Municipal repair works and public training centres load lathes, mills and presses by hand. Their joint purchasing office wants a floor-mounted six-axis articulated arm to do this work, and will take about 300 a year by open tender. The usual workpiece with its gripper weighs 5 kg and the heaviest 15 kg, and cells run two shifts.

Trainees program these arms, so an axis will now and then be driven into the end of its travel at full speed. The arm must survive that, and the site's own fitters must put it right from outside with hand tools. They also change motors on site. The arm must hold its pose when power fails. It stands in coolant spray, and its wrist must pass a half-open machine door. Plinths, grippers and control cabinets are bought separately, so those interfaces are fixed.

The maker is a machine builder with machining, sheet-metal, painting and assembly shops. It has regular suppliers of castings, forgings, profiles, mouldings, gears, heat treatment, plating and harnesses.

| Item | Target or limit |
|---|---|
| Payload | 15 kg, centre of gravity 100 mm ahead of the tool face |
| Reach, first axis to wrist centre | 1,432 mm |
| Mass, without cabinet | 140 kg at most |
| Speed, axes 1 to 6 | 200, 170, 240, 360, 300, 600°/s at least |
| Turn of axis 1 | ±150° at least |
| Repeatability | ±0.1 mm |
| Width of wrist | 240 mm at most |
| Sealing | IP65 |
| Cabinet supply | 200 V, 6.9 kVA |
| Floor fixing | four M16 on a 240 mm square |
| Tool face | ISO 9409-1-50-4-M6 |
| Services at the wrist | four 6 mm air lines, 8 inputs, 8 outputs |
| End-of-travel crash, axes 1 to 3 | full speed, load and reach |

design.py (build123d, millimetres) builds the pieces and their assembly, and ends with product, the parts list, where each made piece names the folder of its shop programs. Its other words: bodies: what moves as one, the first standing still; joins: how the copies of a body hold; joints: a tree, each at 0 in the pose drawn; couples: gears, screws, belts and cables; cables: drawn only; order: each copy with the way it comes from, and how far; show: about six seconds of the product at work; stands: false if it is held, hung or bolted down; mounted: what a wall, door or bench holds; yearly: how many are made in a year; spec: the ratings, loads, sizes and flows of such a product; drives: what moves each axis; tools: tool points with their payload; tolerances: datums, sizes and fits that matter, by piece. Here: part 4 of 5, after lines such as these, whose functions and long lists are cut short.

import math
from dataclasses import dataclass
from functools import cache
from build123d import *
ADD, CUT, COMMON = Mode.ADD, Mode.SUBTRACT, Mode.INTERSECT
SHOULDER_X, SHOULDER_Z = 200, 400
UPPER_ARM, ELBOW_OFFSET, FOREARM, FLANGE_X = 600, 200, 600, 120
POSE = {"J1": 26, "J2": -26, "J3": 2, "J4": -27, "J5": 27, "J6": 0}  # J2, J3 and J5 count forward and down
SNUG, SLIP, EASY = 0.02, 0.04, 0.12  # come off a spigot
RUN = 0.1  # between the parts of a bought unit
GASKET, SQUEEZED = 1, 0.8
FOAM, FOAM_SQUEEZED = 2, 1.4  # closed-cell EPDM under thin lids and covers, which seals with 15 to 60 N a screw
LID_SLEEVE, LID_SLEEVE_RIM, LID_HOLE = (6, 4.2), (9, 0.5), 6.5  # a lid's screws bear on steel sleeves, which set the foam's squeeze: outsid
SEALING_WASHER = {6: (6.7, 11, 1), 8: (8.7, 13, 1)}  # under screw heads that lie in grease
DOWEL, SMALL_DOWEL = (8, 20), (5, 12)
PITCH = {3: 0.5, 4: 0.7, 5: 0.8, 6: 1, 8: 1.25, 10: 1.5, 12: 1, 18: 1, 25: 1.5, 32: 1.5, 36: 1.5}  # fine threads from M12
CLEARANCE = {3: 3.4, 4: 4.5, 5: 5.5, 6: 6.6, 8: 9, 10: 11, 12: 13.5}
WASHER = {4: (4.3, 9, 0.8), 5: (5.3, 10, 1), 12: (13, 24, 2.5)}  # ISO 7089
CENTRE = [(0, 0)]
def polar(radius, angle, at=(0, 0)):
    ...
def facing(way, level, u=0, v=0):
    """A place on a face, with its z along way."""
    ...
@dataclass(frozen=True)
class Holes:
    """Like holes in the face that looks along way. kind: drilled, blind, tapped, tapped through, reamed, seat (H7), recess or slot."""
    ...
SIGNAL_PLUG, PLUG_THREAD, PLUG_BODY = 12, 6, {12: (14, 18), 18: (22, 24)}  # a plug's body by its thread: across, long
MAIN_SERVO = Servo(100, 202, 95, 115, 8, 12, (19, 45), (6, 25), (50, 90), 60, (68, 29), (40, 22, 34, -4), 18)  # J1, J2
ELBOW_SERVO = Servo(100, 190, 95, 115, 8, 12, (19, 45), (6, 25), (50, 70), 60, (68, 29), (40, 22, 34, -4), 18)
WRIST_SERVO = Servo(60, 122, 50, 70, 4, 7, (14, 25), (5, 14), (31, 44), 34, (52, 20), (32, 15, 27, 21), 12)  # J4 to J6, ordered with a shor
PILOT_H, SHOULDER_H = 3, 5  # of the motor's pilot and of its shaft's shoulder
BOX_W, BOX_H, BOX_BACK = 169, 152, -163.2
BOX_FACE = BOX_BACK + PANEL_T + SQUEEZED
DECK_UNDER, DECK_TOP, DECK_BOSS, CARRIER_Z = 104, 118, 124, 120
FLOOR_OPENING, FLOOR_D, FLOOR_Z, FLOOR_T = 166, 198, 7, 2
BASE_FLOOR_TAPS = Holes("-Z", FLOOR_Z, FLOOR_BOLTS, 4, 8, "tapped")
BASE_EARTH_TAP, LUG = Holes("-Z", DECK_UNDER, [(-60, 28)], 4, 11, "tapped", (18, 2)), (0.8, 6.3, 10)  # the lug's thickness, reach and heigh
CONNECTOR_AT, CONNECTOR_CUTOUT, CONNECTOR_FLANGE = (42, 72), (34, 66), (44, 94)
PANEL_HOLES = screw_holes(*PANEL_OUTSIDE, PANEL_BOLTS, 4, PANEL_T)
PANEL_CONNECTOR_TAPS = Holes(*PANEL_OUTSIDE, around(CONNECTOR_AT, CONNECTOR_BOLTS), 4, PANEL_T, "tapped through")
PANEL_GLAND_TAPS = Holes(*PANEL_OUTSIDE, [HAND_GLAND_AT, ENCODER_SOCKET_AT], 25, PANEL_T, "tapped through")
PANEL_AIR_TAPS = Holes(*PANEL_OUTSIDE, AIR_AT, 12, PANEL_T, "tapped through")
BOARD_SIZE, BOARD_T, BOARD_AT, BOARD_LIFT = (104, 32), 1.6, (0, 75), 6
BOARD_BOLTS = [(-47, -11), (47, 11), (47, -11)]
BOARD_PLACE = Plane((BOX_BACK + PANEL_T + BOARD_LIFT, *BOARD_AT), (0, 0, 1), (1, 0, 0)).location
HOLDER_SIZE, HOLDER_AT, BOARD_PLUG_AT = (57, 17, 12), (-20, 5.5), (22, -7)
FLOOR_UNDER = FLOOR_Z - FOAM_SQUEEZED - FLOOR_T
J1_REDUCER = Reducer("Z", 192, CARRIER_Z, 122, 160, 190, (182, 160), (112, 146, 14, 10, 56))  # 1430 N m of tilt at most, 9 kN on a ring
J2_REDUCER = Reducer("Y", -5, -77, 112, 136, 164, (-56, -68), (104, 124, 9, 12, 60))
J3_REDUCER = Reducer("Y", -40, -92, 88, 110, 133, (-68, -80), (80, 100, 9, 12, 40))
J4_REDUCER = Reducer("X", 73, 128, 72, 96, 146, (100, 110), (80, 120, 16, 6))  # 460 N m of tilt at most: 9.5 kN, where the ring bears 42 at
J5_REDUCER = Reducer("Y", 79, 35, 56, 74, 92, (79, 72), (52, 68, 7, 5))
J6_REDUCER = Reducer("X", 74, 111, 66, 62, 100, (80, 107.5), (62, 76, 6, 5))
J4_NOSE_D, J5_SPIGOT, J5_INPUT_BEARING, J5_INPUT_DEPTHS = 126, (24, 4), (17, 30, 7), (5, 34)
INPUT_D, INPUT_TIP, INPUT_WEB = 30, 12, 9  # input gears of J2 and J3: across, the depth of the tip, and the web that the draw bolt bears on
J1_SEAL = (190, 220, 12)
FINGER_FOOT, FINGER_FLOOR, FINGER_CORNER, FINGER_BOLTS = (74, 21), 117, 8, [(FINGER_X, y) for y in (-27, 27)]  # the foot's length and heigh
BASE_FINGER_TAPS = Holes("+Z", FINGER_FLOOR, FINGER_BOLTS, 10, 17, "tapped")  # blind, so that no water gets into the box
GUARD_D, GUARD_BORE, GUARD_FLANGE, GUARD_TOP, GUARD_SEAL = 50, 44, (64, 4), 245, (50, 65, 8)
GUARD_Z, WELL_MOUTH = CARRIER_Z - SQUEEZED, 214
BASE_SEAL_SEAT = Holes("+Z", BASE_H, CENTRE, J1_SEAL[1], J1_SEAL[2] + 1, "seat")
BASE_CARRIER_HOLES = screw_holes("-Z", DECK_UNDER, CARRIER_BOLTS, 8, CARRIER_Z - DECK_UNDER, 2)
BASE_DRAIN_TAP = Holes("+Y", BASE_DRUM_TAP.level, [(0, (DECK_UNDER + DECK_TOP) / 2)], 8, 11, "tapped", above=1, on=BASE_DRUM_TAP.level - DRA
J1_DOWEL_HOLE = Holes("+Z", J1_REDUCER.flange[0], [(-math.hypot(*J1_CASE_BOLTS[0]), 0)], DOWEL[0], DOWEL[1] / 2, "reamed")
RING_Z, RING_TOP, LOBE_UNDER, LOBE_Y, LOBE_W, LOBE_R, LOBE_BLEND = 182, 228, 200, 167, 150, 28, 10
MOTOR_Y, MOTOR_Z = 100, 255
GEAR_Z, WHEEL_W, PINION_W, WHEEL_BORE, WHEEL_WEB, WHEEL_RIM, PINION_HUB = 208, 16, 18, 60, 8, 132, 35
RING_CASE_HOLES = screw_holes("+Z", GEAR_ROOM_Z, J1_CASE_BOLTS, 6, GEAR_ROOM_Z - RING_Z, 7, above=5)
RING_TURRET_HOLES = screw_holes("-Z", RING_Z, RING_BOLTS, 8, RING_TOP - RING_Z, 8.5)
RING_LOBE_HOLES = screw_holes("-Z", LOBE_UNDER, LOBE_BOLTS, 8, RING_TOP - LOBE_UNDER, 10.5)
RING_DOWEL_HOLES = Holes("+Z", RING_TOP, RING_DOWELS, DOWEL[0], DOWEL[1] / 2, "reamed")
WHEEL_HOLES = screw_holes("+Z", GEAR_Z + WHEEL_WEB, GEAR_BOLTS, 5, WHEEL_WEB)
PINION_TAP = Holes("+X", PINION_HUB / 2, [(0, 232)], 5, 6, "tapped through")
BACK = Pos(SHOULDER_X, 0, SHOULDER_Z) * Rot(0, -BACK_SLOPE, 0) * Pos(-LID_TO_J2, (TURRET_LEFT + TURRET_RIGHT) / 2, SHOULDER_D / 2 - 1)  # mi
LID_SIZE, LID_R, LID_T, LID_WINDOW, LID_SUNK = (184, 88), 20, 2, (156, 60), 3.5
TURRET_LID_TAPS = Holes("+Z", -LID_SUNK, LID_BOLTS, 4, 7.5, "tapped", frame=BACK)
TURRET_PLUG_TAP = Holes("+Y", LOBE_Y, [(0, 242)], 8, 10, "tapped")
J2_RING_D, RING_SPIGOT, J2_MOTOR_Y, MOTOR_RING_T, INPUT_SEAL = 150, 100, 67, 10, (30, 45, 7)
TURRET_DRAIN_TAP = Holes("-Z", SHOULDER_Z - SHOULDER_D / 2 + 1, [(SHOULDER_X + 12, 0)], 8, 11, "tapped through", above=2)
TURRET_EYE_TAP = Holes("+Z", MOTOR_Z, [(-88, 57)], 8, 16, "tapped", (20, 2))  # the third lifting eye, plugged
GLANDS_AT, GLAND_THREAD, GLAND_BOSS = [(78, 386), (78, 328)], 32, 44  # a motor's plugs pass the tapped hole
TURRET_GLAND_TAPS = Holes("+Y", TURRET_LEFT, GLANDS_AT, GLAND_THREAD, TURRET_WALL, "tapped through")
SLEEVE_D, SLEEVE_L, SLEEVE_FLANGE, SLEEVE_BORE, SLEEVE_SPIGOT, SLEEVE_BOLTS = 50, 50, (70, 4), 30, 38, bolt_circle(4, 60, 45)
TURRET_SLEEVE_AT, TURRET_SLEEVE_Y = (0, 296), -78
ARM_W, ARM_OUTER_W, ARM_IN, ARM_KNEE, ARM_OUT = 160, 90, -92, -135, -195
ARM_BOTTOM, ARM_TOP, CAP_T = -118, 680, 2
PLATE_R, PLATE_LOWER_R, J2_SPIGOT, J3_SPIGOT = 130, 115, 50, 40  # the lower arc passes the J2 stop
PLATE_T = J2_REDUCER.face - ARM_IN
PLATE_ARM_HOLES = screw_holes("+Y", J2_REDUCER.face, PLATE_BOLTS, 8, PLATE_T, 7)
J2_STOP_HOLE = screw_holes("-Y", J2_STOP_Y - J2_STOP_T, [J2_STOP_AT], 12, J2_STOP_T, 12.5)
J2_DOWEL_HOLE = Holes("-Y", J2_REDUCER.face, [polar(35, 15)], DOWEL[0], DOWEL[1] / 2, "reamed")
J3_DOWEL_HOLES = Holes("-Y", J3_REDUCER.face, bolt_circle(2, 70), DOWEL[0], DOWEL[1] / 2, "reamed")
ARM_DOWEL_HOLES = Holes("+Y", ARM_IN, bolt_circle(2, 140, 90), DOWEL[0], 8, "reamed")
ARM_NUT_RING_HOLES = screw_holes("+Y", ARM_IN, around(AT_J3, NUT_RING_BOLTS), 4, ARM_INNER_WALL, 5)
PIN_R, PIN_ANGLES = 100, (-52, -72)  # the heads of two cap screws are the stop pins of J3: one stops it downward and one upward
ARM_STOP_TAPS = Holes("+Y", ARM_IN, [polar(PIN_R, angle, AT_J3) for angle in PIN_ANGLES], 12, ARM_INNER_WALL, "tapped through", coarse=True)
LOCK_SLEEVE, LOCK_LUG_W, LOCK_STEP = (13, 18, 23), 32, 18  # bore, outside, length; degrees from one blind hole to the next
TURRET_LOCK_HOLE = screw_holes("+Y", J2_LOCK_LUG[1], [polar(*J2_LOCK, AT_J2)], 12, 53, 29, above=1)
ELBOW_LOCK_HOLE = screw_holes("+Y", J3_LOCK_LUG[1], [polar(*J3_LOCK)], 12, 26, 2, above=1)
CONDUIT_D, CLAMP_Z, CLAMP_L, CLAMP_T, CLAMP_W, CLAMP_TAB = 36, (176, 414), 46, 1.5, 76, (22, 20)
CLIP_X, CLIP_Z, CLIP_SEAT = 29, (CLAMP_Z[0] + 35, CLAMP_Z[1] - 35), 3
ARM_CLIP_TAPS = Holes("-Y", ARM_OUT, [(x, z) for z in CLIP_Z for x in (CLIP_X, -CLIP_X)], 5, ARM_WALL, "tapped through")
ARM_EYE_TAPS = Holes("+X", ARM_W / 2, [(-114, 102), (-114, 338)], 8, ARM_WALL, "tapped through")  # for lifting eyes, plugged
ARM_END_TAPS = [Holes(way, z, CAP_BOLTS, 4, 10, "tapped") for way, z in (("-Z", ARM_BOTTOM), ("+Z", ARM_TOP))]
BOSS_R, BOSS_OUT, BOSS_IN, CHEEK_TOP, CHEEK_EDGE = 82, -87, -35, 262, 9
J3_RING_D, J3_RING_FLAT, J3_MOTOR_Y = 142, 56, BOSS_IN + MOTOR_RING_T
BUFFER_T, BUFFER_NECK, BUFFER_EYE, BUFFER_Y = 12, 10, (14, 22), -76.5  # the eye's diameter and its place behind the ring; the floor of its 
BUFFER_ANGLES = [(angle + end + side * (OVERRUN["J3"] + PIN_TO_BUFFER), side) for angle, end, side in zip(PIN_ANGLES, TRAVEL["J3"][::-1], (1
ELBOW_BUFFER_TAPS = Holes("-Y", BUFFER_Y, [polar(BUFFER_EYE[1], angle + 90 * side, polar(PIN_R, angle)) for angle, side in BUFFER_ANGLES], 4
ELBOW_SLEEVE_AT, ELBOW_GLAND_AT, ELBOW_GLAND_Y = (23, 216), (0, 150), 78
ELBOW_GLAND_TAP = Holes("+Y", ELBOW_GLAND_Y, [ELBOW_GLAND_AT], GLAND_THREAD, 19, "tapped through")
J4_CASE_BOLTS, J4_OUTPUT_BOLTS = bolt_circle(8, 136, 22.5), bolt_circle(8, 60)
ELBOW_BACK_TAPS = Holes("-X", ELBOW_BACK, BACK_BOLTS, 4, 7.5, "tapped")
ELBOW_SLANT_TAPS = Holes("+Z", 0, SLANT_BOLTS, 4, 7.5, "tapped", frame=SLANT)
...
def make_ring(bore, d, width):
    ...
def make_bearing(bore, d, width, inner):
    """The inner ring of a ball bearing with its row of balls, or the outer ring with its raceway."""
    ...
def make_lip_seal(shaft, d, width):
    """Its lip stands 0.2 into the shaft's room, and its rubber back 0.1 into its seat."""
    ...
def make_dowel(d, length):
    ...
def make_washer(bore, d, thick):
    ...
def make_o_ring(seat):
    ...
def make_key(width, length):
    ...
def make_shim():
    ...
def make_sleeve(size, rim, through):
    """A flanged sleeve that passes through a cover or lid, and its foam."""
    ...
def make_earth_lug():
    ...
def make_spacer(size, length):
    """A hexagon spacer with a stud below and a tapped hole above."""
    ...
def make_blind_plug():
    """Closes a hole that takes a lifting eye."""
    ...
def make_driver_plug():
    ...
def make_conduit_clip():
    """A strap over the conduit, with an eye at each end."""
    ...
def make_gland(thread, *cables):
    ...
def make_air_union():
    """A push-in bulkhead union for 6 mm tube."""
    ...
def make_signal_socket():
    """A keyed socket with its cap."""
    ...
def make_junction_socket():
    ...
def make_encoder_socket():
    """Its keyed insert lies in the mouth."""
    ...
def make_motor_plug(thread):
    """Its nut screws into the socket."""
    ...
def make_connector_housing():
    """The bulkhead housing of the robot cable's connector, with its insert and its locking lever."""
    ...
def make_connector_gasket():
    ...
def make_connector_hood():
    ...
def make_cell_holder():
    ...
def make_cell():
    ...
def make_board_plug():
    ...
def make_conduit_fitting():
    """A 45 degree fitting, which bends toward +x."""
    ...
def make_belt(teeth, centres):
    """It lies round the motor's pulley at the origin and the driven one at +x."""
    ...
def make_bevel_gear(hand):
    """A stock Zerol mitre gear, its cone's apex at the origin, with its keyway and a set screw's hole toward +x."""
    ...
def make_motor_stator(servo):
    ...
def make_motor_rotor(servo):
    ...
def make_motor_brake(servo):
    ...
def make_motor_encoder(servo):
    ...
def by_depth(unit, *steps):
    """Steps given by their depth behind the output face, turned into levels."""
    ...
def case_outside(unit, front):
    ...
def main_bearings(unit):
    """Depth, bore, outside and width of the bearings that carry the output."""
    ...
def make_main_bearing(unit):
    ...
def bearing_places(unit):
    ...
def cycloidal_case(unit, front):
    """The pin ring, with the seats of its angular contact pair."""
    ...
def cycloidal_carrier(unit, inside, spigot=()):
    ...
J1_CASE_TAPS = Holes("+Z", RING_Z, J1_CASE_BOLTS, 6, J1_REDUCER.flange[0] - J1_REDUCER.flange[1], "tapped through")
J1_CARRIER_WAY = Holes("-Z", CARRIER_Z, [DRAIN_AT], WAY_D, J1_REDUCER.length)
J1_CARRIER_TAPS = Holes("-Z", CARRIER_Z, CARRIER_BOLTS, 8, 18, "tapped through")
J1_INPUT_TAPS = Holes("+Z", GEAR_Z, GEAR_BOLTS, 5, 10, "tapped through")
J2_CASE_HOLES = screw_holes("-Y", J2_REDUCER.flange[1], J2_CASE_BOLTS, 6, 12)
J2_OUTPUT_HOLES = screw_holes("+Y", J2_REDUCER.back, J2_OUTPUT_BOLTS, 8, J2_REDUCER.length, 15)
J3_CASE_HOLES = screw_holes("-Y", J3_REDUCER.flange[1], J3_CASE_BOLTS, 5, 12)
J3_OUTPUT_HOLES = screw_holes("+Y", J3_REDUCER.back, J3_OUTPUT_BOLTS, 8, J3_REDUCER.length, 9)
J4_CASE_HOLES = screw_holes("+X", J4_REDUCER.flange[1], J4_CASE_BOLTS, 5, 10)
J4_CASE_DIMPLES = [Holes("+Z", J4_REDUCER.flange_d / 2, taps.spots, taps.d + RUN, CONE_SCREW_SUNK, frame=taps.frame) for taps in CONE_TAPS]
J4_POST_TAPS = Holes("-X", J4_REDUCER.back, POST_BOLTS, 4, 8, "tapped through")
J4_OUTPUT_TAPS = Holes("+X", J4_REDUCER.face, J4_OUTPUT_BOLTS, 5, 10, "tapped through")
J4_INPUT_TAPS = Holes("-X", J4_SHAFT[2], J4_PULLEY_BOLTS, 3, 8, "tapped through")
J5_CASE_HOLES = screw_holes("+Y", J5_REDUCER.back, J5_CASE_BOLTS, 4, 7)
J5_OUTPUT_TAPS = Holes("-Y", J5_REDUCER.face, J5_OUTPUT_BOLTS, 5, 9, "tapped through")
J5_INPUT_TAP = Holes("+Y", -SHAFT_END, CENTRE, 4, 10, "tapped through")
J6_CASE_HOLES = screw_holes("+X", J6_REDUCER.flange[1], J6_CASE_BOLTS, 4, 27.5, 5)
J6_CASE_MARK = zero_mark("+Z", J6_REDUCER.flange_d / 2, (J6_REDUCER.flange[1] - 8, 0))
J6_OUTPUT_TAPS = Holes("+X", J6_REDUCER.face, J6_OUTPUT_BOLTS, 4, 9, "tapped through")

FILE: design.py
def make_j1_case():
    with BuildPart() as case:
        cycloidal_case(J1_REDUCER, 8)
        drill(J1_CASE_TAPS, J1_DOWEL_HOLE)
    return case.part


def make_j1_carrier():
    with BuildPart() as carrier:
        cycloidal_carrier(J1_REDUCER, (0, GUARD_D, 24, 66 + RUN, 40, 76 + RUN, 60, 66 + RUN, J1_REDUCER.length))
        drill(J1_CARRIER_TAPS, J1_CARRIER_WAY)
    return carrier.part


def make_j1_input():
    with BuildPart() as shaft:
        turned(stepped((CARRIER_Z + 25, 66, CARRIER_Z + 40.05, 76, CARRIER_Z + 59.95, 66, GEAR_Z - 12, 88, GEAR_Z, WHEEL_BORE - SLIP, GEAR_Z + 6), GUARD_D + 3))
        drill(J1_INPUT_TAPS)
    return shaft.part


def make_cycloidal_case(unit, holes):
    with BuildPart() as case:
        cycloidal_case(unit, 4)
        drill(holes)
    return case.part


def make_cycloidal_output(unit, spigot, *holes):
    with BuildPart() as carrier:
        cycloidal_carrier(unit, (-spigot[1], 0, 3, INPUT_D + 1, unit.length), (-spigot[1], spigot[0] - SLIP))
        drill(*holes)
    return carrier.part


def draw_bolt_seat(motor_face):
    return motor_face - MAIN_SERVO.shaft[1] - 1 - INPUT_WEB


def make_input_gear(unit, motor_face):
    """Keyed to the motor's shaft, and drawn against its shoulder by a bolt in its end."""
    tip, top, seat = unit.level(INPUT_TIP), motor_face - SHOULDER_H, draw_bolt_seat(motor_face)
    with BuildPart() as gear:
        turned(broken(tube(INPUT_D, 0, tip, top)), "Y")
        prism(keyed_bore(MAIN_SERVO.shaft[0], MAIN_SERVO.key[0]), "Y", seat + INPUT_WEB, top, CUT)
        drill(Holes("-Y", tip, CENTRE, CLEARANCE[6], seat + INPUT_WEB - tip, sink=(SEALING_WASHER[6][1] + 1, seat - tip) if seat > tip else (0, 0)))
    return gear.part


def cup_d(unit):
    return 63 if unit == J4_REDUCER else 50


def gear_length(unit):
    """How deep the gearing reaches: J5 has the bearing of its belt's shaft behind it."""
    return J5_INPUT_DEPTHS[1] + 2 if unit == J5_REDUCER else unit.length


def make_wave_case(unit, shaft, *holes):
    """The circular spline with the housing and the seat of the crossed roller bearing."""
    (a, bore, d, w), front, back = main_bearings(unit)[0], 3.5, gear_length(unit)
    inside = (front, bore + 4 + RUN, a, d, a + w, bore + 4 + RUN, a + w + 2, cup_d(unit) + 0.4, back - 4.5, cup_d(unit) + 4 + RUN, back - 2.5, shaft + RUN)
    if unit == J5_REDUCER:
        inside += (J5_INPUT_DEPTHS[1], J5_INPUT_BEARING[1], J5_INPUT_DEPTHS[1] + J5_INPUT_BEARING[2], shaft + RUN)
    with BuildPart() as case:
        turned(broken(stepped(case_outside(unit, front), by_depth(unit, *inside, unit.length)), 0.4), unit.axis)
        if unit == J6_REDUCER:
            turned(broken(tube(34, shaft + RUN, BEVEL_BACK + 4, unit.back + 1)), "X")
        drill(*holes)
    return case.part

def make_wave_output(unit, pilot, inside, *holes):
    """The flexspline's cup on the output flange. pilot and inside: their steps, by depth."""
    (a, bore, _, w), cup, end = main_bearings(unit)[0], cup_d(unit), gear_length(unit) - 5
    outside = by_depth(unit, *pilot, bore + 4 - SLIP, a - RUN / 2, bore, a + w + RUN / 2, bore + 4 - SLIP, a + w + 1.5, cup, end)
    with BuildPart() as output:
        turned(broken(stepped(outside, by_depth(unit, pilot[0], *inside, a + w + 1.5, cup - 1.6, end)), 0.3), unit.axis)
        drill(*holes)
    return output.part


def make_j4_flexspline():
    return make_wave_output(J4_REDUCER, (0, J4_REDUCER.output_d - SLIP, 3.5), (LINER_FLANGE[0] + 0.2, LINER_FLANGE[1], LINER[0]), J4_OUTPUT_TAPS, J4_OUTPUT_SLOT)


def make_j5_flexspline():
    (d, long), (_, seat, wide), depth = J5_SPIGOT, J5_INPUT_BEARING, J5_INPUT_DEPTHS[0]
    return make_wave_output(J5_REDUCER, (-long, d - SNUG, 0), (0, depth - 1, seat - 4, depth, seat, depth + wide, seat - 4), J5_OUTPUT_TAPS, J5_OUTPUT_SLOT)


def make_j6_flexspline():
    return make_wave_output(J6_REDUCER, (0,), (0,), J6_OUTPUT_TAPS, J6_OUTPUT_SLOT)


def wave_cam(unit):
    """The cam, and the collar that locates it."""
    back, cup = gear_length(unit), cup_d(unit)
    turned(stepped(by_depth(unit, back - 11, cup - 1.6 - RUN, back - 4.5 + RUN / 2, cup + 4, back - 2.5 - RUN / 2)), unit.axis)


def make_j4_wave_generator():
    d, bore, end = J4_SHAFT
    with BuildPart() as cam:
        turned(tube(d - SLIP, 0, end, J4_REDUCER.level(25)), "X")
        wave_cam(J4_REDUCER)
        turned(tube(bore, 0, end, J4_REDUCER.face), "X", mode=CUT)
        drill(J4_INPUT_TAPS)
    return cam.part


def make_j5_wave_generator():
    d, (key, long), shoulder = WRIST_SERVO.shaft[0], WRIST_SERVO.key, FORK_POCKET_Y + SHOULDER_H
    (journal, _, wide), (inner, outer) = J5_INPUT_BEARING, J5_INPUT_DEPTHS
    with BuildPart() as cam:
        turned(broken(stepped((*by_depth(J5_REDUCER, inner, journal, inner + wide + RUN / 2, journal + 3, outer - RUN / 2, journal), shoulder, d - SNUG, -SHAFT_END)), 0.3), "Y")
        wave_cam(J5_REDUCER)
        prism(key_outline(key - 0.02, long, (-SHAFT_KEY_Y, 0)), "X", 0, KEY_FLOOR + key)
        drill(J5_INPUT_TAP)
    return cam.part


def make_j6_wave_generator():
    with BuildPart() as cam:
        turned(broken(stepped((BEVEL_TIP, BEVEL_BORE - SNUG, SHIM_AT, SHIM[1], J6_REDUCER.level(14)))), "X")
        wave_cam(J6_REDUCER)
        prism(key_outline(*BEVEL_KEY, (BEVEL_KEY_AT, 0)), "Y", -BEVEL_KEY_FLOOR, -10, CUT)
    return cam.part


BASE = Rot(0, 0, -90)
TURRET = BASE * Rot(0, 0, POSE["J1"])
SHOULDER = TURRET * Pos(SHOULDER_X, 0, SHOULDER_Z)
ARM = SHOULDER * Rot(0, POSE["J2"], 0)
ARM_END = ARM * Pos(0, 0, UPPER_ARM)
ELBOW = ARM_END * Rot(0, POSE["J3"], 0)
ROLL = ELBOW * Pos(0, 0, ELBOW_OFFSET)
TUBE = ROLL * Rot(POSE["J4"], 0, 0)
WRIST = TUBE * Pos(FOREARM, 0, 0)
HEAD = WRIST * Rot(0, POSE["J5"], 0)
TOOL = HEAD * Rot(POSE["J6"], 0, 0)

# Each motor: its kind, its body, the place of its shaft, and how far its terminal box is turned about that
MOTORS = {
    "J1": (MAIN_SERVO, "turret", TURRET * facing("-Z", MOTOR_Z, 0, MOTOR_Y) * Rot(0, 0, 90), 0),
    "J2": (MAIN_SERVO, "turret", SHOULDER * facing("-Y", J2_MOTOR_Y), 180),
    "J3": (ELBOW_SERVO, "elbow", ELBOW * facing("-Y", J3_MOTOR_Y), 180),
    "J4": (WRIST_SERVO, "elbow", ROLL * facing("+X", J4_MOTOR_X, 0, -J4_CENTRES), 0),
    "J5": (WRIST_SERVO, "forearm", WRIST * facing("+Y", FORK_POCKET_Y, -J5_CENTRES, 0), 0),
    "J6": (WRIST_SERVO, "forearm", WRIST * facing("-Y", -FORK_POCKET_Y, -J6_CENTRES, 0), 180),
}
SHAFTS = {axis: motor[2] for axis, motor in MOTORS.items()}
CASES = {axis: motor[2] * Rot(0, 0, motor[3]) for axis, motor in MOTORS.items()}
WHEEL = TURRET * Rot(0, 0, -90)
PINION = TURRET * Pos(0, MOTOR_Y, 0) * Rot(0, 0, -90)
SHOULDER_RING, ELBOW_RING = SHOULDER * facing("+Y", J2_MOTOR_Y), ELBOW * facing("+Y", J3_MOTOR_Y)
TURRET_LID = TURRET * BACK * Pos(0, 0, FOAM_SQUEEZED - LID_SUNK)
SLEEVES = [TURRET * facing("-Y", TURRET_SLEEVE_Y - SQUEEZED, *TURRET_SLEEVE_AT), ELBOW * facing("-Y", BOSS_OUT - SQUEEZED, *ELBOW_SLEEVE_AT)]
FITTINGS = [sleeve * Pos(0, 0, SLEEVE_L) * Rot(0, 0, turn) for sleeve, turn in zip(SLEEVES, (8, -92))]
CLAMPS = [ARM * facing("-Y", ARM_OUT, 0, z) * Rot(0, 0, turn) for z, turn in zip(CLAMP_Z, (180, 0))]
CAPS = [ARM * Pos(0, 0, z) for z in (ARM_BOTTOM - CAP_T, ARM_TOP)]
STRIPS = [ARM * Plane((side * on_slant(0, 0)[0], on_slant(0, 0)[1], ARM_BOTTOM + 0.25), (-ARM_SLANT.X, -side * ARM_SLANT.Y, 0), (0, 0, 1)).location for side in (1, -1)]
CONNECTOR = BASE * Plane((BOX_BACK - SQUEEZED, *CONNECTOR_AT), (0, -1, 0), (-1, 0, 0)).location
BOARD = BASE * BOARD_PLACE
HOLDER = BOARD * Pos(*HOLDER_AT, BOARD_T)
COVERS = [WRIST * facing(way, side * COVER_Y) for way, side, _ in SIDES]
WRIST_PLATES = [SHAFTS["J5"], SHAFTS["J6"]]
PULLEY_SHAFTS = [SHAFTS["J4"], SHAFTS["J5"], WRIST * facing("+Y", FORK_POCKET_Y), SHAFTS["J6"], HEAD * facing("-Y", -FORK_POCKET_Y)]
PULLEY_BODIES = ["J4 rotor", "J5 rotor", "J5 input", "J6 rotor", "cross shaft"]
BEVELS = [HEAD * facing("-Y", 0), HEAD * facing("+X", 0) * Rot(0, 0, 180 + 180 / BEVEL_TEETH)]
J6_INPUT = HEAD * Rot(180 / BEVEL_TEETH, 0, 0)
POSTS = [ROLL * place for place in J4_POST_TAPS.places + COMB_TAPS.places]
PORTS = {line: ROLL * place for line, place in zip(WRIST_LINES, JUNCTION_TAPS.places)}
JUNCTION_SOCKETS = {kind: [port for line, port in PORTS.items() if kind in line] for kind in ("power", "encoder", "hand", "air")}
JUNCTION_PLUGS = {kind: [socket * Pos(0, 0, SOCKET_NOSE) for socket in sockets] for kind, sockets in JUNCTION_SOCKETS.items()}
POWER_PLUGS = {axis: CASES[axis] * servo.power.places[0] for axis, (servo, *_) in MOTORS.items()}
ENCODER_PLUGS = {axis: CASES[axis] * servo.signal.places[0] for axis, (servo, *_) in MOTORS.items()}
BOARD_POSTS = [BOARD * Pos(*spot, -BOARD_LIFT) for spot in BOARD_BOLTS]
SHAFT_BEARINGS = [HEAD * facing("+Y", y) for y in (TRUNNION_OUT, SPACER_ENDS[1])]
J5_INPUT_BEARINGS = [frame * facing("+Y", J5_REDUCER.level(depth)) for frame, depth in zip((HEAD, WRIST), J5_INPUT_DEPTHS)]
BEVEL_KEYS = [bevel * Pos(BEVEL_KEY_FLOOR, 0, BEVEL_KEY_AT) * Rot(90, 0, 0) for bevel in BEVELS]
COVER_SLEEVES = [cover * Pos(*spot, COVER_SEAT) for cover in COVERS for spot in COVER_BOLTS]
CHEEK_BEARING_AT = WRIST * facing("-Y", CHEEK_BEARING_Y)
GLANDS = [TURRET * place for place in TURRET_GLAND_TAPS.places] + [ELBOW * ELBOW_GLAND_TAP.places[0]]
HAND_GLAND, ENCODER_SOCKET = (BASE * place for place in PANEL_GLAND_TAPS.places)
TOOL_PORT_PLACES = [WRIST * place for place in TOOL_PORT_TAPS.places]
UNIONS = [BASE * place for place in PANEL_AIR_TAPS.places] + TOOL_PORT_PLACES[:2] + TOOL_PORT_PLACES[3:] + JUNCTION_SOCKETS["air"]
PLATE_SLOTS = [plate * Pos(*spot, PLATE_THICK) for plate in WRIST_PLATES for spot in WRIST_PLATE_BOLTS]
ROLL_SLOTS = [ELBOW * place * Pos(0, 0, ROLL_PLATE_T) for place in ELBOW_WEB_TAPS.places]
FORK_SEATS = [WRIST * facing("+X", FORK_SEAT_X, *spot) for spot in TUBE_BOLTS]
BUFFERS = [ELBOW * facing("-Y", BUFFER_Y, *polar(PIN_R, angle)) * Rot(0, 0, angle + 90 * side) for angle, side in BUFFER_ANGLES]
DRAW_SEATS = [frame * facing("-Y", draw_bolt_seat(face)) for frame, face in ((SHOULDER, J2_MOTOR_Y), (ELBOW, J3_MOTOR_Y))]
O_RINGS = {"Collar O-ring": (HEAD, "+X", *COLLAR_GROOVE), "Trunnion O-ring": (HEAD, "+Y", *TRUNNION_GROOVE), "Cap O-ring": (WRIST, "+Y", *CAP_GROOVE)}


def seats(frames, holes, lift=0):
    """Where the heads of the screws in these holes bear."""
    frames = frames if isinstance(frames, list) else [frames]
    return [frame * place * Pos(0, 0, lift - holes.sink[1]) for frame in frames for place in holes.places]


def motor_seats(*axes):
    return [SHAFTS[axis] * facing("-Z", -MOTORS[axis][0].flange, *spot) for axis in axes for spot in MOTORS[axis][0].bolts]


def lifted(places, by):
    return [place * Pos(0, 0, by) for place in places]


def pins(*pairs):
    """Where dowels stand on the floors of their holes; each pair is a frame and its holes."""
    return [place for frame, holes in pairs for place in seats(frame, holes, -holes.depth)]


DOWELS = pins((TURRET, RING_DOWEL_HOLES), (ARM, J2_DOWEL_HOLE), (ARM, ARM_DOWEL_HOLES), (ARM_END, J3_DOWEL_HOLES), (TURRET, J1_DOWEL_HOLE))
SMALL_DOWELS = pins((TUBE, HUB_DOWEL_HOLE), *((TUBE, holes) for holes in TUBE_DOWEL_HOLES), (HEAD, HEAD_DOWEL_HOLE), (TOOL, FLANGE_DOWEL_GRIP))
GREASE_PORTS = [place for frame, taps in ((BASE, BASE_DRAIN_TAP), (TURRET, TURRET_DRAIN_TAP), (SHOULDER_RING, J2_RING_PORT), (ELBOW_RING, J3_RING_PORTS), (HEAD, HEAD_VENT_TAP))
                for place in seats(frame, taps, -1)]
CAP, BUTTON, SET = "ISO4762", "ISO7380", "ISO4026"
LID_SLEEVES = [place for frame, taps in ((BASE, BASE_FLOOR_TAPS), (TURRET, TURRET_LID_TAPS), (ELBOW, ELBOW_BACK_TAPS), (ELBOW, ELBOW_SLANT_TAPS))
               for place in seats(frame, taps, FOAM_SQUEEZED + LID_T)]
LID_SEATS = lifted(LID_SLEEVES, LID_SLEEVE_RIM[1])
OUTPUT_SEATS = seats(ARM, J2_OUTPUT_HOLES) + seats(ARM_END, J3_OUTPUT_HOLES)
LOCK_SEATS = seats(TURRET, TURRET_LOCK_HOLE) + seats(ELBOW, ELBOW_LOCK_HOLE)
# name: standard, size, length, body (or one for each copy), places. Thread lock also seals the threads that pass through an outer wall; the fork screws have it too.
# Cap screws are of class 12.9, with zinc flake where they are bright. Friction alone holds 1.3 times each joint's peak torque or more, and the brake's.
SCREWS = {
    "Floor plate screw": (BUTTON, 4, 10, "base", LID_SEATS[:6]),
    "Panel screw": (BUTTON, 4, 12, "base", seats(BASE, PANEL_HOLES)),
    "Connector screw, thread lock": (CAP, 4, 10, "base", seats(BASE, PANEL_CONNECTOR_TAPS, 4 + SQUEEZED)),
    "Board screw": (BUTTON, 3, 5, "base", lifted(BOARD_POSTS, BOARD_LIFT + BOARD_T)),
    "Earth screw, thread lock": (CAP, 4, 8, "base", seats(BASE, BASE_EARTH_TAP, LUG[0])),
    "J1 carrier screw": (CAP, 8, 30, "base", seats(BASE, BASE_CARRIER_HOLES)),
    "J1 case screw, thread lock": (CAP, 6, 25, "turret", seats(TURRET, RING_CASE_HOLES)),
    "Finger screw, thread lock": (CAP, 10, 35, "base", seats(BASE, BASE_FINGER_TAPS, FINGER_FOOT[1])),
    "Centre gear screw, thread lock": (CAP, 5, 16, "J1 input", seats(WHEEL, WHEEL_HOLES)),
    "Pinion set screw, thread lock": (SET, 5, 5, "J1 rotor", seats(PINION, PINION_TAP, -0.5)),
    "Turret screw": (CAP, 8, 50, "turret", seats(TURRET, RING_TURRET_HOLES)),
    "Lobe screw": (CAP, 8, 30, "turret", seats(TURRET, RING_LOBE_HOLES)),
    "Grease plug, thread lock": (BUTTON, 8, 8, ["turret", "head"], seats(TURRET, TURRET_PLUG_TAP) + seats(HEAD, HEAD_PLUG_TAP)),
    "Port plug, thread lock": (SET, 8, 8, ["base", "turret", "turret", "elbow", "elbow", "head"], GREASE_PORTS),
    "J1 motor screw": (CAP, 8, 25, "turret", motor_seats("J1")),
    "J2 case screw": (CAP, 6, 25, "turret", seats(SHOULDER, J2_CASE_HOLES)),
    "J2 ring screw": (CAP, 6, 16, "turret", seats(SHOULDER_RING, J2_RING_HOLES)),
    "J2 motor screw": (CAP, 8, 20, "turret", motor_seats("J2")),
    "Turret lid screw": (BUTTON, 4, 10, "turret", LID_SEATS[6:12]),
    "Shoulder stop screw": (CAP, 12, 30, "turret", seats(TURRET, J2_STOP_HOLE)),
    "Lock screw": (CAP, 12, 60, ["turret", "elbow"], lifted(LOCK_SEATS, LOCK_SLEEVE[2])),
    "Draw bolt, thread lock": (CAP, 6, 25, ["J2 rotor", "J3 rotor"], lifted(DRAW_SEATS, SEALING_WASHER[6][2])),
    "Sleeve screw, thread lock": (CAP, 4, 12, 4 * ["turret"] + 4 * ["elbow"], seats(SLEEVES, SLEEVE_HOLES)),
    "J2 output screw": (CAP, 8, 70, "upper arm", lifted(OUTPUT_SEATS[:12], SEALING_WASHER[8][2])),
    "Arm screw": (CAP, 8, 20, "upper arm", seats(ARM, PLATE_ARM_HOLES)),
    "End cap screw": (BUTTON, 4, 10, "upper arm", seats(ARM, ARM_END_TAPS[0], CAP_T) + seats(ARM, ARM_END_TAPS[1], CAP_T)),
    "Clamp screw, thread lock": (CAP, 4, 10, "upper arm", seats(CLAMPS, CLAMP_HOLES)),
    "Clip screw": (CAP, 5, 10, "upper arm", seats(ARM, ARM_CLIP_TAPS, CLIP_SEAT)),
    "Nut ring screw": (CAP, 4, 16, "upper arm", seats(ARM, ARM_NUT_RING_HOLES)),
    "J3 output screw": (CAP, 8, 70, "upper arm", lifted(OUTPUT_SEATS[12:], SEALING_WASHER[8][2])),
    "Stop screw, thread lock": (CAP, 12, 20, "upper arm", seats(ARM, ARM_STOP_TAPS, WASHER[12][2])),
    "Buffer screw, thread lock": (BUTTON, 4, 20, "elbow", seats(ELBOW, ELBOW_BUFFER_TAPS, BUFFER_T)),
    "J3 case screw": (CAP, 5, 20, "elbow", seats(ELBOW, J3_CASE_HOLES)),
    "J3 ring screw": (CAP, 6, 16, "elbow", seats(ELBOW_RING, J3_RING_HOLES)),
    "J3 motor screw": (CAP, 8, 20, "elbow", motor_seats("J3")),
    "J4 case screw": (CAP, 5, 20, "elbow", seats(ROLL, J4_CASE_HOLES)),
    "Hollow pulley screw, thread lock": (CAP, 3, 16, "J4 input", seats(ROLL, J4_PULLEY_HOLES)),
    "Roll plate screw": (CAP, 4, 16, "elbow", lifted(ROLL_SLOTS, WASHER[4][2])),
    "Junction screw": (CAP, 4, 10, "elbow", lifted(POSTS, POST_L + PLATE_THICK)),
    "Wrist motor screw": (CAP, 4, 12, 4 * ["elbow"] + 8 * ["forearm"], motor_seats("J4", "J5", "J6")),
    "Pulley screw, thread lock": (BUTTON, 4, 10, PULLEY_BODIES, lifted(PULLEY_SHAFTS, SHOULDER_H + PULLEY_L + PULLEY_FLANGE[1])),
    "Elbow lid screw": (BUTTON, 4, 10, "elbow", LID_SEATS[12:]),
    "Cone screw, thread lock": (SET, 4, 6, "elbow", [place for taps in CONE_TAPS for place in seats(ROLL, taps, -0.5)]),
    "Hub screw": (CAP, 5, 45, "forearm", seats(TUBE, HUB_TUBE_HOLES)),
    "J4 output screw": (CAP, 5, 16, "forearm", lifted([TUBE * facing("+X", J4_REDUCER.face, *spot) for spot in J4_OUTPUT_BOLTS], HUB_WEB)),
    "Fork screw": (CAP, 5, 22, "forearm", lifted(FORK_SEATS, WASHER[5][2])),
    "Tie screw, thread lock": (BUTTON, 4, 6, "forearm", seats(WRIST, FORK_TOP_TAP) + seats(WRIST, FORK_BACK_TAP)),
    "J5 case screw, thread lock": (CAP, 4, 16, "forearm", seats(WRIST, J5_CASE_HOLES)),
    "Bearing cap screw, thread lock": (CAP, 4, 16, "forearm", seats(WRIST, BEARING_CAP_HOLES)),
    "Motor plate screw": (CAP, 4, 12, "forearm", lifted(PLATE_SLOTS, WASHER[4][2])),
    "Cover screw": (CAP, 3, 12, "forearm", lifted(COVER_SLEEVES, SLEEVE_RIM[1])),
    "Tool panel screw, thread lock": (CAP, 3, 10, "forearm", seats(WRIST, TOOL_PANEL_HOLES)),
    "J5 output screw": (CAP, 5, 16, "head", [HEAD * facing("-Y", HEAD_INSIDE, *spot) for spot in J5_OUTPUT_BOLTS]),
    "Trunnion screw": (CAP, 4, 12, "head", seats(HEAD, TRUNNION_HOLES)),
    "Collar screw": (CAP, 4, 22, "head", seats(HEAD, COLLAR_HOLES)),
    "J6 case screw": (CAP, 4, 30, "head", seats(HEAD, J6_CASE_HOLES)),
    "Bevel set screw, thread lock": (SET, 4, 5, ["cross shaft", "J6 input"], [bevel * facing("+X", BEVEL_KEY_FLOOR + BEVEL_KEY[0] + 5, 0, BEVEL_SCREW) for bevel in BEVELS]),
    "Flange screw": (CAP, 4, 12, "flange", seats(TOOL, FLANGE_HOLES)),
}


def screws(name):
    standard, size, length, _, places = SCREWS[name]
    return copies_at(places, make_screw(standard, size, length))


def o_ring(name):
    frame, way, bore, level = O_RINGS[name]
    return frame * facing(way, level) * make_o_ring(bore)


def copies_at(places, piece):
    return [place * piece for place in places]


if __name__ == "__main__":
    assembly = Compound(children=[
        BASE * make_base(),  # Base-1
        BASE * Pos(0, 0, FLOOR_UNDER) * make_floor_plate(),  # Floor plate-1
        BASE * Pos(0, 0, FLOOR_Z - (FOAM + FOAM_SQUEEZED) / 2) * make_floor_gasket(),  # Floor gasket-1
        BASE * make_base_panel(),  # Base panel-1
        BASE * facing("+X", BOX_FACE - GASKET + 0.1) * make_panel_gasket(),  # Panel gasket-1

        CONNECTOR * make_connector_housing(),  # Robot connector-1
        CONNECTOR * Pos(0, 0, 0.1 - GASKET) * make_connector_gasket(),  # Connector gasket-1
        CONNECTOR * make_connector_hood(),  # Connector hood-1
        BOARD * make_battery_board(),  # Battery board-1
        HOLDER * make_cell_holder(),  # Cell holder-1
        HOLDER * facing("+X", -25.15, 0, 8.5) * make_cell(),  # Lithium cell-1
        BOARD * Pos(*BOARD_PLUG_AT, BOARD_T) * make_board_plug(),  # Board socket-1
        *copies_at(BOARD_POSTS, make_spacer(3, BOARD_LIFT)),  # Board spacer
        *copies_at(GLANDS, make_gland(GLAND_THREAD, MAIN_CABLE, SIGNAL_CABLE)),  # Cable gland
        HAND_GLAND * make_gland(PANEL_GLAND_TAPS.d, HAND_CABLE),  # Hand gland-1
        ENCODER_SOCKET * make_encoder_socket(),  # Encoder socket-1
        *copies_at(UNIONS, make_air_union()),  # Air union
        BASE * make_stop_finger(),  # Stop finger-1
        TURRET * make_shoulder_stop(),  # Shoulder stop-1
        *copies_at(BUFFERS, make_stop_buffer()),  # Stop buffer
        *copies_at(seats(ARM, ARM_STOP_TAPS), make_washer(*WASHER[12])),  # Stop washer
        *copies_at(LOCK_SEATS, make_washer(*LOCK_SLEEVE)),  # Lock sleeve
        *copies_at(LID_SLEEVES, make_sleeve(LID_SLEEVE, LID_SLEEVE_RIM, LID_T)),  # Lid sleeve
        seats(BASE, BASE_EARTH_TAP)[0] * make_earth_lug(),  # Earth lug-1
        BASE * Pos(0, 0, BASE_SEAL_SEAT.level - BASE_SEAL_SEAT.depth) * make_lip_seal(*J1_SEAL),  # J1 seal-1
        BASE * make_guard_tube(),  # Guard tube-1
        BASE * Pos(0, 0, GUARD_Z - 0.1) * make_guard_gasket(),  # Guard gasket-1
        BASE * make_j1_carrier(),  # J1 reducer carrier-1
        TURRET * make_j1_case(),  # J1 reducer case-1
        *copies_at([TURRET * place for place in bearing_places(J1_REDUCER)], make_main_bearing(J1_REDUCER)),  # J1 main bearing
        WHEEL * make_j1_input(),  # J1 reducer input-1
        WHEEL * make_centre_gear(),  # Centre gear-1
        PINION * make_pinion(),  # Pinion-1
        TURRET * make_gear_case(),  # Gear case-1
        *copies_at(DOWELS, make_dowel(*DOWEL)),  # Dowel
        *copies_at(SMALL_DOWELS, make_dowel(*SMALL_DOWEL)),  # Small dowel
        *copies_at(list(POWER_PLUGS.values())[:3], make_motor_plug(MAIN_SERVO.plug)),  # Power plug
        *copies_at(list(POWER_PLUGS.values())[3:] + JUNCTION_PLUGS["power"], make_motor_plug(WRIST_SERVO.plug)),  # Wrist power plug
        *copies_at([*ENCODER_PLUGS.values(), *JUNCTION_PLUGS["encoder"]], make_motor_plug(SIGNAL_PLUG)),  # Encoder plug
        TURRET * make_turret(),  # Turret-1
        TURRET * facing("-Z", RING_TOP + GUARD_SEAL[2]) * make_lip_seal(*GUARD_SEAL),  # Guard seal-1
        TURRET_LID * make_turret_lid(),  # Turret lid-1
        TURRET_LID * Pos(0, 0, -(FOAM + FOAM_SQUEEZED) / 2) * make_lid_gasket(),  # Lid gasket-1
        CASES["J1"] * make_motor_stator(MAIN_SERVO),  # J1 motor-1
        SHAFTS["J1"] * make_motor_rotor(MAIN_SERVO),  # J1 rotor-1
        CASES["J1"] * make_motor_brake(MAIN_SERVO),  # J1 brake-1
        CASES["J1"] * make_motor_encoder(MAIN_SERVO),  # J1 encoder-1
        SHOULDER * make_cycloidal_case(J2_REDUCER, J2_CASE_HOLES),  # J2 reducer case-1
        *copies_at([SHOULDER * place for place in bearing_places(J2_REDUCER)], make_main_bearing(J2_REDUCER)),  # J2 main bearing
        ARM * make_cycloidal_output(J2_REDUCER, (J2_SPIGOT, PLATE_T - 1), J2_OUTPUT_HOLES, J2_DOWEL_HOLE),  # J2 reducer output-1
        SHOULDER * make_input_gear(J2_REDUCER, J2_MOTOR_Y),  # J2 input gear-1
        *copies_at(DRAW_SEATS, make_washer(*SEALING_WASHER[6])),  # Small sealing washer
        *copies_at(OUTPUT_SEATS, make_washer(*SEALING_WASHER[8])),  # Sealing washer
        SHOULDER_RING * make_shoulder_motor_ring(),  # Shoulder motor ring-1
        *copies_at([ring * facing("-Z", -PILOT_H - 1) for ring in (SHOULDER_RING, ELBOW_RING)], make_lip_seal(*INPUT_SEAL)),  # Input seal
        CASES["J2"] * make_motor_stator(MAIN_SERVO),  # J2 motor-1
        SHAFTS["J2"] * make_motor_rotor(MAIN_SERVO),  # J2 rotor-1
        CASES["J2"] * make_motor_brake(MAIN_SERVO),  # J2 brake-1
        CASES["J2"] * make_motor_encoder(MAIN_SERVO),  # J2 encoder-1
        *copies_at(SLEEVES, make_conduit_sleeve()),  # Conduit sleeve
        *copies_at(lifted(SLEEVES, 0.1 - GASKET), make_sleeve_gasket()),  # Sleeve gasket
        *copies_at(FITTINGS, make_conduit_fitting()),  # Conduit fitting
        ARM * make_shoulder_plate(),  # Shoulder plate-1
        ARM * make_upper_arm(),  # Upper arm-1
        ARM_END * make_nut_ring(),  # Nut ring-1
        *copies_at(STRIPS, make_slot_cover()),  # Slot cover
        *copies_at(CAPS, make_end_cap()),  # End cap
        *copies_at(CLAMPS, make_conduit_clamp()),  # Conduit clamp
        *copies_at(seats(ARM, ARM_EYE_TAPS) + seats(TURRET, TURRET_EYE_TAP), make_blind_plug()),  # Blind plug
        *copies_at([ARM * facing("-Y", ARM_OUT, 0, z) for z in CLIP_Z], make_conduit_clip()),  # Conduit clip
        ELBOW * make_cycloidal_case(J3_REDUCER, J3_CASE_HOLES),  # J3 reducer case-1
        *copies_at([ELBOW * place for place in bearing_places(J3_REDUCER)], make_main_bearing(J3_REDUCER)),  # J3 main bearing
        ARM_END * make_cycloidal_output(J3_REDUCER, (J3_SPIGOT, 5), J3_OUTPUT_HOLES, J3_DOWEL_HOLES),  # J3 reducer output-1
        ELBOW * make_input_gear(J3_REDUCER, J3_MOTOR_Y),  # J3 input gear-1
        ELBOW * make_elbow(),  # Elbow-1
        ELBOW * make_back_sheet(*ELBOW_LID),  # Elbow lid-1
        ELBOW * make_back_sheet(*ELBOW_GASKET),  # Elbow gasket-1
        ELBOW_RING * make_elbow_motor_ring(),  # Elbow motor ring-1
        CASES["J3"] * make_motor_stator(ELBOW_SERVO),  # J3 motor-1
        SHAFTS["J3"] * make_motor_rotor(ELBOW_SERVO),  # J3 rotor-1
        CASES["J3"] * make_motor_brake(ELBOW_SERVO),  # J3 brake-1
        CASES["J3"] * make_motor_encoder(ELBOW_SERVO),  # J3 encoder-1
        ROLL * make_wave_case(J4_REDUCER, J4_SHAFT[0], J4_CASE_HOLES, J4_POST_TAPS, *J4_CASE_DIMPLES),  # J4 reducer case-1
        ROLL * bearing_places(J4_REDUCER)[0] * make_main_bearing(J4_REDUCER),  # J4 crossed roller bearing-1
        TUBE * make_j4_flexspline(),  # J4 flexspline-1
        ROLL * make_j4_wave_generator(),  # J4 wave generator-1
        ROLL * make_hollow_pulley(),  # Hollow pulley-1
        *copies_at(POSTS, make_spacer(4, POST_L)),  # Junction post
        ROLL * make_junction_plate(),  # Junction plate-1
        ROLL * make_cable_comb(),  # Cable comb-1
        *copies_at(JUNCTION_SOCKETS["power"], make_junction_socket()),  # Junction power socket
        *copies_at(JUNCTION_SOCKETS["encoder"], make_junction_socket()),  # Junction encoder socket
        JUNCTION_SOCKETS["hand"][0] * make_junction_socket(),  # Junction hand socket-1
        JUNCTION_PLUGS["hand"][0] * make_motor_plug(SIGNAL_PLUG),  # Hand plug-1
        SHAFTS["J4"] * make_roll_motor_plate(),  # Roll motor plate-1
        CASES["J4"] * make_motor_stator(WRIST_SERVO),  # J4 motor-1
        SHAFTS["J4"] * make_motor_rotor(WRIST_SERVO),  # J4 rotor-1
        CASES["J4"] * make_motor_brake(WRIST_SERVO),  # J4 brake-1
        CASES["J4"] * make_motor_encoder(WRIST_SERVO),  # J4 encoder-1
        SHAFTS["J4"] * Pos(0, 0, BELT_MIDDLE) * Rot(0, 0, 90) * make_belt(LARGE_TEETH, J4_CENTRES),  # J4 belt-1
        *copies_at(lifted(PULLEY_SHAFTS, SHOULDER_H), make_pulley()),  # Pulley
        *copies_at(lifted(PULLEY_SHAFTS, SHOULDER_H + PULLEY_L), make_pulley_flange()),  # Pulley flange
        *copies_at(ROLL_SLOTS + PLATE_SLOTS, make_washer(*WASHER[4])),  # Washer
        ROLL * make_cone(),  # Cone-1
        TUBE * make_cable_liner(),  # Cable liner-1
        TUBE * make_forearm_hub(),  # Forearm hub-1
        TUBE * make_forearm_tube(),  # Forearm tube-1
        TUBE * facing("+X", TUBE_END - (TUBE_RECESS + GROMMET_T) / 2) * make_harness_grommet(),  # Harness grommet-1
        WRIST * make_fork(),  # Fork-1
        *copies_at(FORK_SEATS, make_washer(*WASHER[5])),  # Fork washer
        *copies_at(COVERS, make_wrist_cover()),  # Wrist cover
        *copies_at(lifted(COVERS, -(FOAM + FOAM_SQUEEZED) / 2), make_cover_gasket()),  # Cover gasket
        *copies_at(COVER_SLEEVES, make_sleeve(COVER_SLEEVE, SLEEVE_RIM, COVER_SEAT)),  # Cover sleeve
        *copies_at(seats(WRIST, FORK_DRIVER_TAPS, FORK_PLUG_L + 2 - FORK_FRONT_WALL), make_driver_plug()),  # Driver plug
        WRIST * make_tool_panel(),  # Tool panel-1
        WRIST * Pos(0, 0, TOOL_SEAT - 0.1) * make_tool_gasket(),  # Tool gasket-1
        TOOL_PORT_PLACES[2] * make_signal_socket(),  # Signal socket-1
        *copies_at(WRIST_PLATES, make_wrist_motor_plate()),  # Wrist motor plate
        CASES["J5"] * make_motor_stator(WRIST_SERVO),  # J5 motor-1
        SHAFTS["J5"] * make_motor_rotor(WRIST_SERVO),  # J5 rotor-1
        CASES["J5"] * make_motor_brake(WRIST_SERVO),  # J5 brake-1
        CASES["J5"] * make_motor_encoder(WRIST_SERVO),  # J5 encoder-1
        SHAFTS["J5"] * Pos(0, 0, BELT_MIDDLE) * make_belt(SMALL_TEETH, J5_CENTRES),  # J5 belt-1
        WRIST * make_wave_case(J5_REDUCER, PULLEY_HUB[0] + 2, J5_CASE_HOLES),  # J5 reducer case-1
        WRIST * bearing_places(J5_REDUCER)[0] * make_main_bearing(J5_REDUCER),  # J5 crossed roller bearing-1
        HEAD * make_j5_flexspline(),  # J5 flexspline-1
        *copies_at(J5_INPUT_BEARINGS, make_ring(J5_INPUT_BEARING[0] + RUN, *J5_INPUT_BEARING[1:])),  # J5 input bearing
        WRIST * make_j5_wave_generator(),  # J5 wave generator-1
        CASES["J6"] * make_motor_stator(WRIST_SERVO),  # J6 motor-1
        SHAFTS["J6"] * make_motor_rotor(WRIST_SERVO),  # J6 rotor-1
        CASES["J6"] * make_motor_brake(WRIST_SERVO),  # J6 brake-1
        CASES["J6"] * make_motor_encoder(WRIST_SERVO),  # J6 encoder-1
        SHAFTS["J6"] * Pos(0, 0, BELT_MIDDLE) * make_belt(SMALL_TEETH, J6_CENTRES),  # J6 belt-1
        WRIST * make_bearing_cap(),  # Bearing cap-1
        WRIST * facing("+Y", CHEEK_SEAL_Y) * make_lip_seal(*CHEEK_SEAL),  # Cheek seal-1
        o_ring("Cap O-ring"),  # Cap O-ring-1
        o_ring("Trunnion O-ring"),  # Trunnion O-ring-1
        o_ring("Collar O-ring"),  # Collar O-ring-1
        CHEEK_BEARING_AT * make_bearing(*CHEEK_BEARING, False),  # Cheek bearing outer-1
        CHEEK_BEARING_AT * make_bearing(*CHEEK_BEARING, True),  # Cheek bearing inner-1
        HEAD * make_head(),  # Head-1
        HEAD * make_trunnion(),  # Trunnion-1
        *copies_at(SHAFT_BEARINGS, make_bearing(*SHAFT_BEARING, False)),  # Shaft bearing outer
        *copies_at(SHAFT_BEARINGS, make_bearing(*SHAFT_BEARING, True)),  # Shaft bearing inner
        HEAD * make_cross_shaft(),  # Cross shaft-1
        HEAD * make_bearing_spacer(),  # Bearing spacer-1
        HEAD * facing("+Y", TRUNNION_IN - SHAFT_SEAL[2]) * make_lip_seal(*SHAFT_SEAL),  # Shaft seal-1
        HEAD * Pos(KEY_FLOOR, SHAFT_KEY_Y, 0) * make_key(*WRIST_SERVO.key),  # Key-1
        *copies_at(BEVEL_KEYS, make_key(*BEVEL_KEY)),  # Bevel key
        *copies_at(lifted(BEVELS, BEVEL_BACK), make_shim()),  # Shim
        BEVELS[0] * make_bevel_gear(1),  # Right-hand bevel gear-1
        BEVELS[1] * make_bevel_gear(-1),  # Left-hand bevel gear-1
        HEAD * make_nose_collar(),  # Nose collar-1
        HEAD * make_wave_case(J6_REDUCER, SHIM[1], J6_CASE_HOLES, J6_CASE_MARK),  # J6 reducer case-1
        HEAD * bearing_places(J6_REDUCER)[0] * make_main_bearing(J6_REDUCER),  # J6 crossed roller bearing-1
        TOOL * make_j6_flexspline(),  # J6 flexspline-1
        J6_INPUT * make_j6_wave_generator(),  # J6 wave generator-1
        TOOL * make_tool_flange(),  # Tool flange-1
        *screws("Floor plate screw"),  # Floor plate screw
        *screws("Panel screw"),  # Panel screw
        *screws("Connector screw, thread lock"),  # Connector screw, thread lock
        *screws("Board screw"),  # Board screw
        *screws("Earth screw, thread lock"),  # Earth screw, thread lock
        *screws("J1 carrier screw"),  # J1 carrier screw
        *screws("J1 case screw, thread lock"),  # J1 case screw, thread lock
        *screws("Centre gear screw, thread lock"),  # Centre gear screw, thread lock
        *screws("Pinion set screw, thread lock"),  # Pinion set screw, thread lock
        *screws("Turret screw"),  # Turret screw
        *screws("Lobe screw"),  # Lobe screw
        *screws("Grease plug, thread lock"),  # Grease plug, thread lock
        *screws("Port plug, thread lock"),  # Port plug, thread lock
        *screws("J1 motor screw"),  # J1 motor screw
        *screws("J2 case screw"),  # J2 case screw
        *screws("J2 ring screw"),  # J2 ring screw
        *screws("J2 motor screw"),  # J2 motor screw
        *screws("Turret lid screw"),  # Turret lid screw
        *screws("Sleeve screw, thread lock"),  # Sleeve screw, thread lock
        *screws("J2 output screw"),  # J2 output screw
        *screws("Arm screw"),  # Arm screw
        *screws("End cap screw"),  # End cap screw
        *screws("Clamp screw, thread lock"),  # Clamp screw, thread lock
        *screws("Clip screw"),  # Clip screw
        *screws("Nut ring screw"),  # Nut ring screw
        *screws("J3 output screw"),  # J3 output screw
        *screws("J3 case screw"),  # J3 case screw
        *screws("J3 ring screw"),  # J3 ring screw
        *screws("J3 motor screw"),  # J3 motor screw
        *screws("J4 case screw"),  # J4 case screw
        *screws("Hollow pulley screw, thread lock"),  # Hollow pulley screw, thread lock
        *screws("Roll plate screw"),  # Roll plate screw
        *screws("Finger screw, thread lock"),  # Finger screw, thread lock
        *screws("Shoulder stop screw"),  # Shoulder stop screw
        *screws("Lock screw"),  # Lock screw
        *screws("Stop screw, thread lock"),  # Stop screw, thread lock
        *screws("Buffer screw, thread lock"),  # Buffer screw, thread lock
        *screws("Draw bolt, thread lock"),  # Draw bolt, thread lock
        *screws("Junction screw"),  # Junction screw
        *screws("Wrist motor screw"),  # Wrist motor screw
        *screws("Pulley screw, thread lock"),  # Pulley screw, thread lock
        *screws("Elbow lid screw"),  # Elbow lid screw
        *screws("Cone screw, thread lock"),  # Cone screw, thread lock
        *screws("Hub screw"),  # Hub screw
        *screws("J4 output screw"),  # J4 output screw
        *screws("Fork screw"),  # Fork screw
        *screws("Tie screw, thread lock"),  # Tie screw, thread lock
        *screws("J5 case screw, thread lock"),  # J5 case screw, thread lock
        *screws("Bearing cap screw, thread lock"),  # Bearing cap screw, thread lock
        *screws("Motor plate screw"),  # Motor plate screw
        *screws("Cover screw"),  # Cover screw
        *screws("Tool panel screw, thread lock"),  # Tool panel screw, thread lock
        *screws("J5 output screw"),  # J5 output screw
        *screws("Trunnion screw"),  # Trunnion screw
        *screws("Collar screw"),  # Collar screw
        *screws("J6 case screw"),  # J6 case screw
        *screws("Bevel set screw, thread lock"),  # Bevel set screw, thread lock
        *screws("Flange screw"),  # Flange screw
    ])


# ================================================================ product
def where(place, *spot):
    return list((place * Pos(*spot or (0, 0, 0))).position)


def toward(place, *way):
    return list((place * Pos(*way)).position - place.position)


def named(name, *numbers):
    """Copies of a piece by their numbers; of a screw, all of them if no number is given."""
    numbers = numbers or (range(1, len(SCREWS[name][4]) + 1) if name in SCREWS else (1,))
    return [f"{name}-{k}" for k in numbers]


def threads(*groups):
    return [{"male": False, "d": holes.d, "pitch": holes.pitch, "from": where(place, 0, 0, -holes.sink[1]), "to": where(place, 0, 0, -holes.depth)}
            for holes in groups for place in holes.places]


def stud(d, start, end):
    return [{"male": True, "d": d, "pitch": PITCH[d], "from": [0, 0, start], "to": [0, 0, end]}]


def made(material, finish, **more):
    return {"material": material, "finish": finish, **more}


def bought(name, finish, grams, material="steel", **more):
    return {"bought": name, "finish": finish, "material": material, "grams": grams, **more}


def spacer_threads(size, length):
    return stud(size, 0, -size - 1) + threads(Holes("+Z", length, CENTRE, size, min(length - 2, 10)))


WHITE, BLUE, BLACK = "#e9ebea paint", "#1b4aa6 paint", "#141414 paint"
CAST, BAR, SHEET, RUBBER = "aluminium A356", "aluminium 6061-T6", "aluminium 5052-H32", "rubber NBR"

MADE = {
    "Base": made("cast iron", WHITE),
    "Floor plate": made(SHEET, "aluminium"),
    "Floor gasket": made("foam", "black rubber"),
    "Base panel": made(SHEET, WHITE),
    "Panel gasket": made(RUBBER, "black rubber"),
    "Battery board": made("FR4", "green plastic"),
    "Guard tube": made("steel C45", "blackened steel"),
    "Guard gasket": made(RUBBER, "black rubber"),
    "Stop finger": made("stainless steel 304", WHITE),
    "Shoulder stop": made("mild steel S235", WHITE),
    "Stop buffer": made("mild steel S235", BLUE),
    "Centre gear": made("alloy steel 42CrMo4", "steel"),
    "Pinion": made("alloy steel 42CrMo4", "steel"),
    "Gear case": made(BAR, BLUE),
    "Turret": made(CAST, WHITE),
    "Turret lid": made(SHEET, WHITE),
    "Lid gasket": made("foam", "black rubber"),
    "Shoulder motor ring": made("steel C45", "blackened steel"),
    "Elbow motor ring": made("steel C45", "zinc steel"),
    "Conduit sleeve": made(BAR, "anodised aluminium", threads=threads(SLEEVE_TAP)),
    "Sleeve gasket": made(RUBBER, "black rubber"),
    "Shoulder plate": made("steel C45", "blackened steel"),
    "Upper arm": made("aluminium 6063-T6", "anodised aluminium"),
    "Nut ring": made("steel C45", "blackened steel"),
    "Slot cover": made("PVC", "#b9bcc0 plastic"),
    "End cap": made(SHEET, "anodised aluminium"),
    "Conduit clamp": made("stainless steel 304", "stainless steel"),
    "Elbow": made(CAST, BLUE),
    "Elbow lid": made(SHEET, BLUE),
    "Elbow gasket": made("foam", "black rubber"),
    "Cone": made(BAR, BLUE),
    "Pulley": made(BAR, "anodised aluminium"),
    "Pulley flange": made("stainless steel 304", "stainless steel"),
    "Hollow pulley": made(BAR, "anodised aluminium"),
    "Roll motor plate": made(BAR, "aluminium"),
    "Junction plate": made(SHEET, "aluminium"),
    "Cable comb": made("acetal (POM)", "white plastic"),
    "Harness grommet": made(RUBBER, "black rubber"),
    "Wrist motor plate": made("mild steel S235", "zinc steel"),
    "Cable liner": made("acetal (POM)", "white plastic"),
    "Forearm hub": made(BAR, "anodised aluminium"),
    "Forearm tube": made(BAR, "anodised aluminium"),
    "Fork": made(CAST, WHITE),
    "Wrist cover": made("ABS", "#1b4aa6 plastic"),
    "Cover gasket": made("foam", "black rubber"),
    "Tool panel": made(BAR, "anodised aluminium"),
    "Tool gasket": made(RUBBER, "black rubber"),
    "Head": made(CAST, BLUE),
    "Nose collar": made(BAR, "anodised aluminium"),
    "Trunnion": made("steel C45", "nickel"),
    "Bearing cap": made(BAR, "aluminium"),
    "Cross shaft": made("alloy steel 42CrMo4", "steel"),
    "Bearing spacer": made("steel C45", "steel"),
    "Tool flange": made("steel C45", "nickel"),
}

MOTOR_NAMES = {  # grams: stator, rotor, brake, encoder
    MAIN_SERVO: ("AC servo motor 200 V 2000 W 6.37 N m, 24 V brake 7.8 N m, absolute encoder, with oil seal", (3700, 1400, 1100, 200)),  # its face closes the grease room of J1
    ELBOW_SERVO: ("AC servo motor 200 V 1500 W 4.77 N m, 24 V brake 7.8 N m, absolute encoder", (3000, 1150, 1100, 200)),
    WRIST_SERVO: ("AC servo motor 200 V 400 W 1.27 N m, 6500 rpm at most, 24 V brake 1.3 N m, absolute encoder", (850, 300, 450, 100)),
}
MOTOR_PARTS = ("motor", "rotor", "brake", "encoder")
REDUCERS = {  # the unit's name, and its parts with their grams and tapped holes
    "J1": ("hollow cycloidal reducer size 35C, 36:1", {"reducer case": (3200, J1_CASE_TAPS), "reducer carrier": (4300, J1_CARRIER_TAPS), "reducer input": (900, J1_INPUT_TAPS), "main bearing": (560,)}),
    "J2": ("cycloidal reducer size 57, 141:1", {"reducer case": (2400,), "reducer output": (5200,), "input gear": (550,), "main bearing": (250,)}),
    "J3": ("cycloidal reducer size 25, 100:1", {"reducer case": (1300,), "reducer output": (2000,), "input gear": (200,), "main bearing": (200,)}),
    "J4": ("hollow strain wave reducer size 25 with heavy output bearing, 50:1",
           {"reducer case": (1300, J4_POST_TAPS), "flexspline": (700, J4_OUTPUT_TAPS), "wave generator": (350, J4_INPUT_TAPS), "crossed roller bearing": (700,)}),
    "J5": ("strain wave reducer size 20 with input shaft, 80:1",
           {"reducer case": (700,), "flexspline": (240, J5_OUTPUT_TAPS), "wave generator": (190, J5_INPUT_TAP), "crossed roller bearing": (75,), "input bearing": (18,)}),
    "J6": ("strain wave reducer size 20 with input shaft, 50:1", {"reducer case": (1200,), "flexspline": (330, J6_OUTPUT_TAPS), "wave generator": (230,), "crossed roller bearing": (70,)}),
}
CONNECTOR_NAME = "modular rectangular connector size 10B, 9 poles of 40 A and 12 of 10 A, all 400 V, and earth, IP65, keyed"
POLES = {"power": "4 poles of 12 A 630 V and 2 of 2 A", "encoder": "8 poles of 2 A 30 V", "hand": "20 poles of 1 A 30 V"}  # of the wrist's plugs and sockets
BEVEL_NAME = "hardened and ground Zerol mitre gear, module 1.5, 24 teeth, bore 12 with keyway, {} hand"


def motor_threads(servo, part):
    holes = {"rotor": [servo.end_tap], "motor": [servo.power] + [servo.signal] * servo.small, "encoder": [servo.signal] * (not servo.small)}.get(part)
    return {"threads": threads(*holes)} if holes else {}
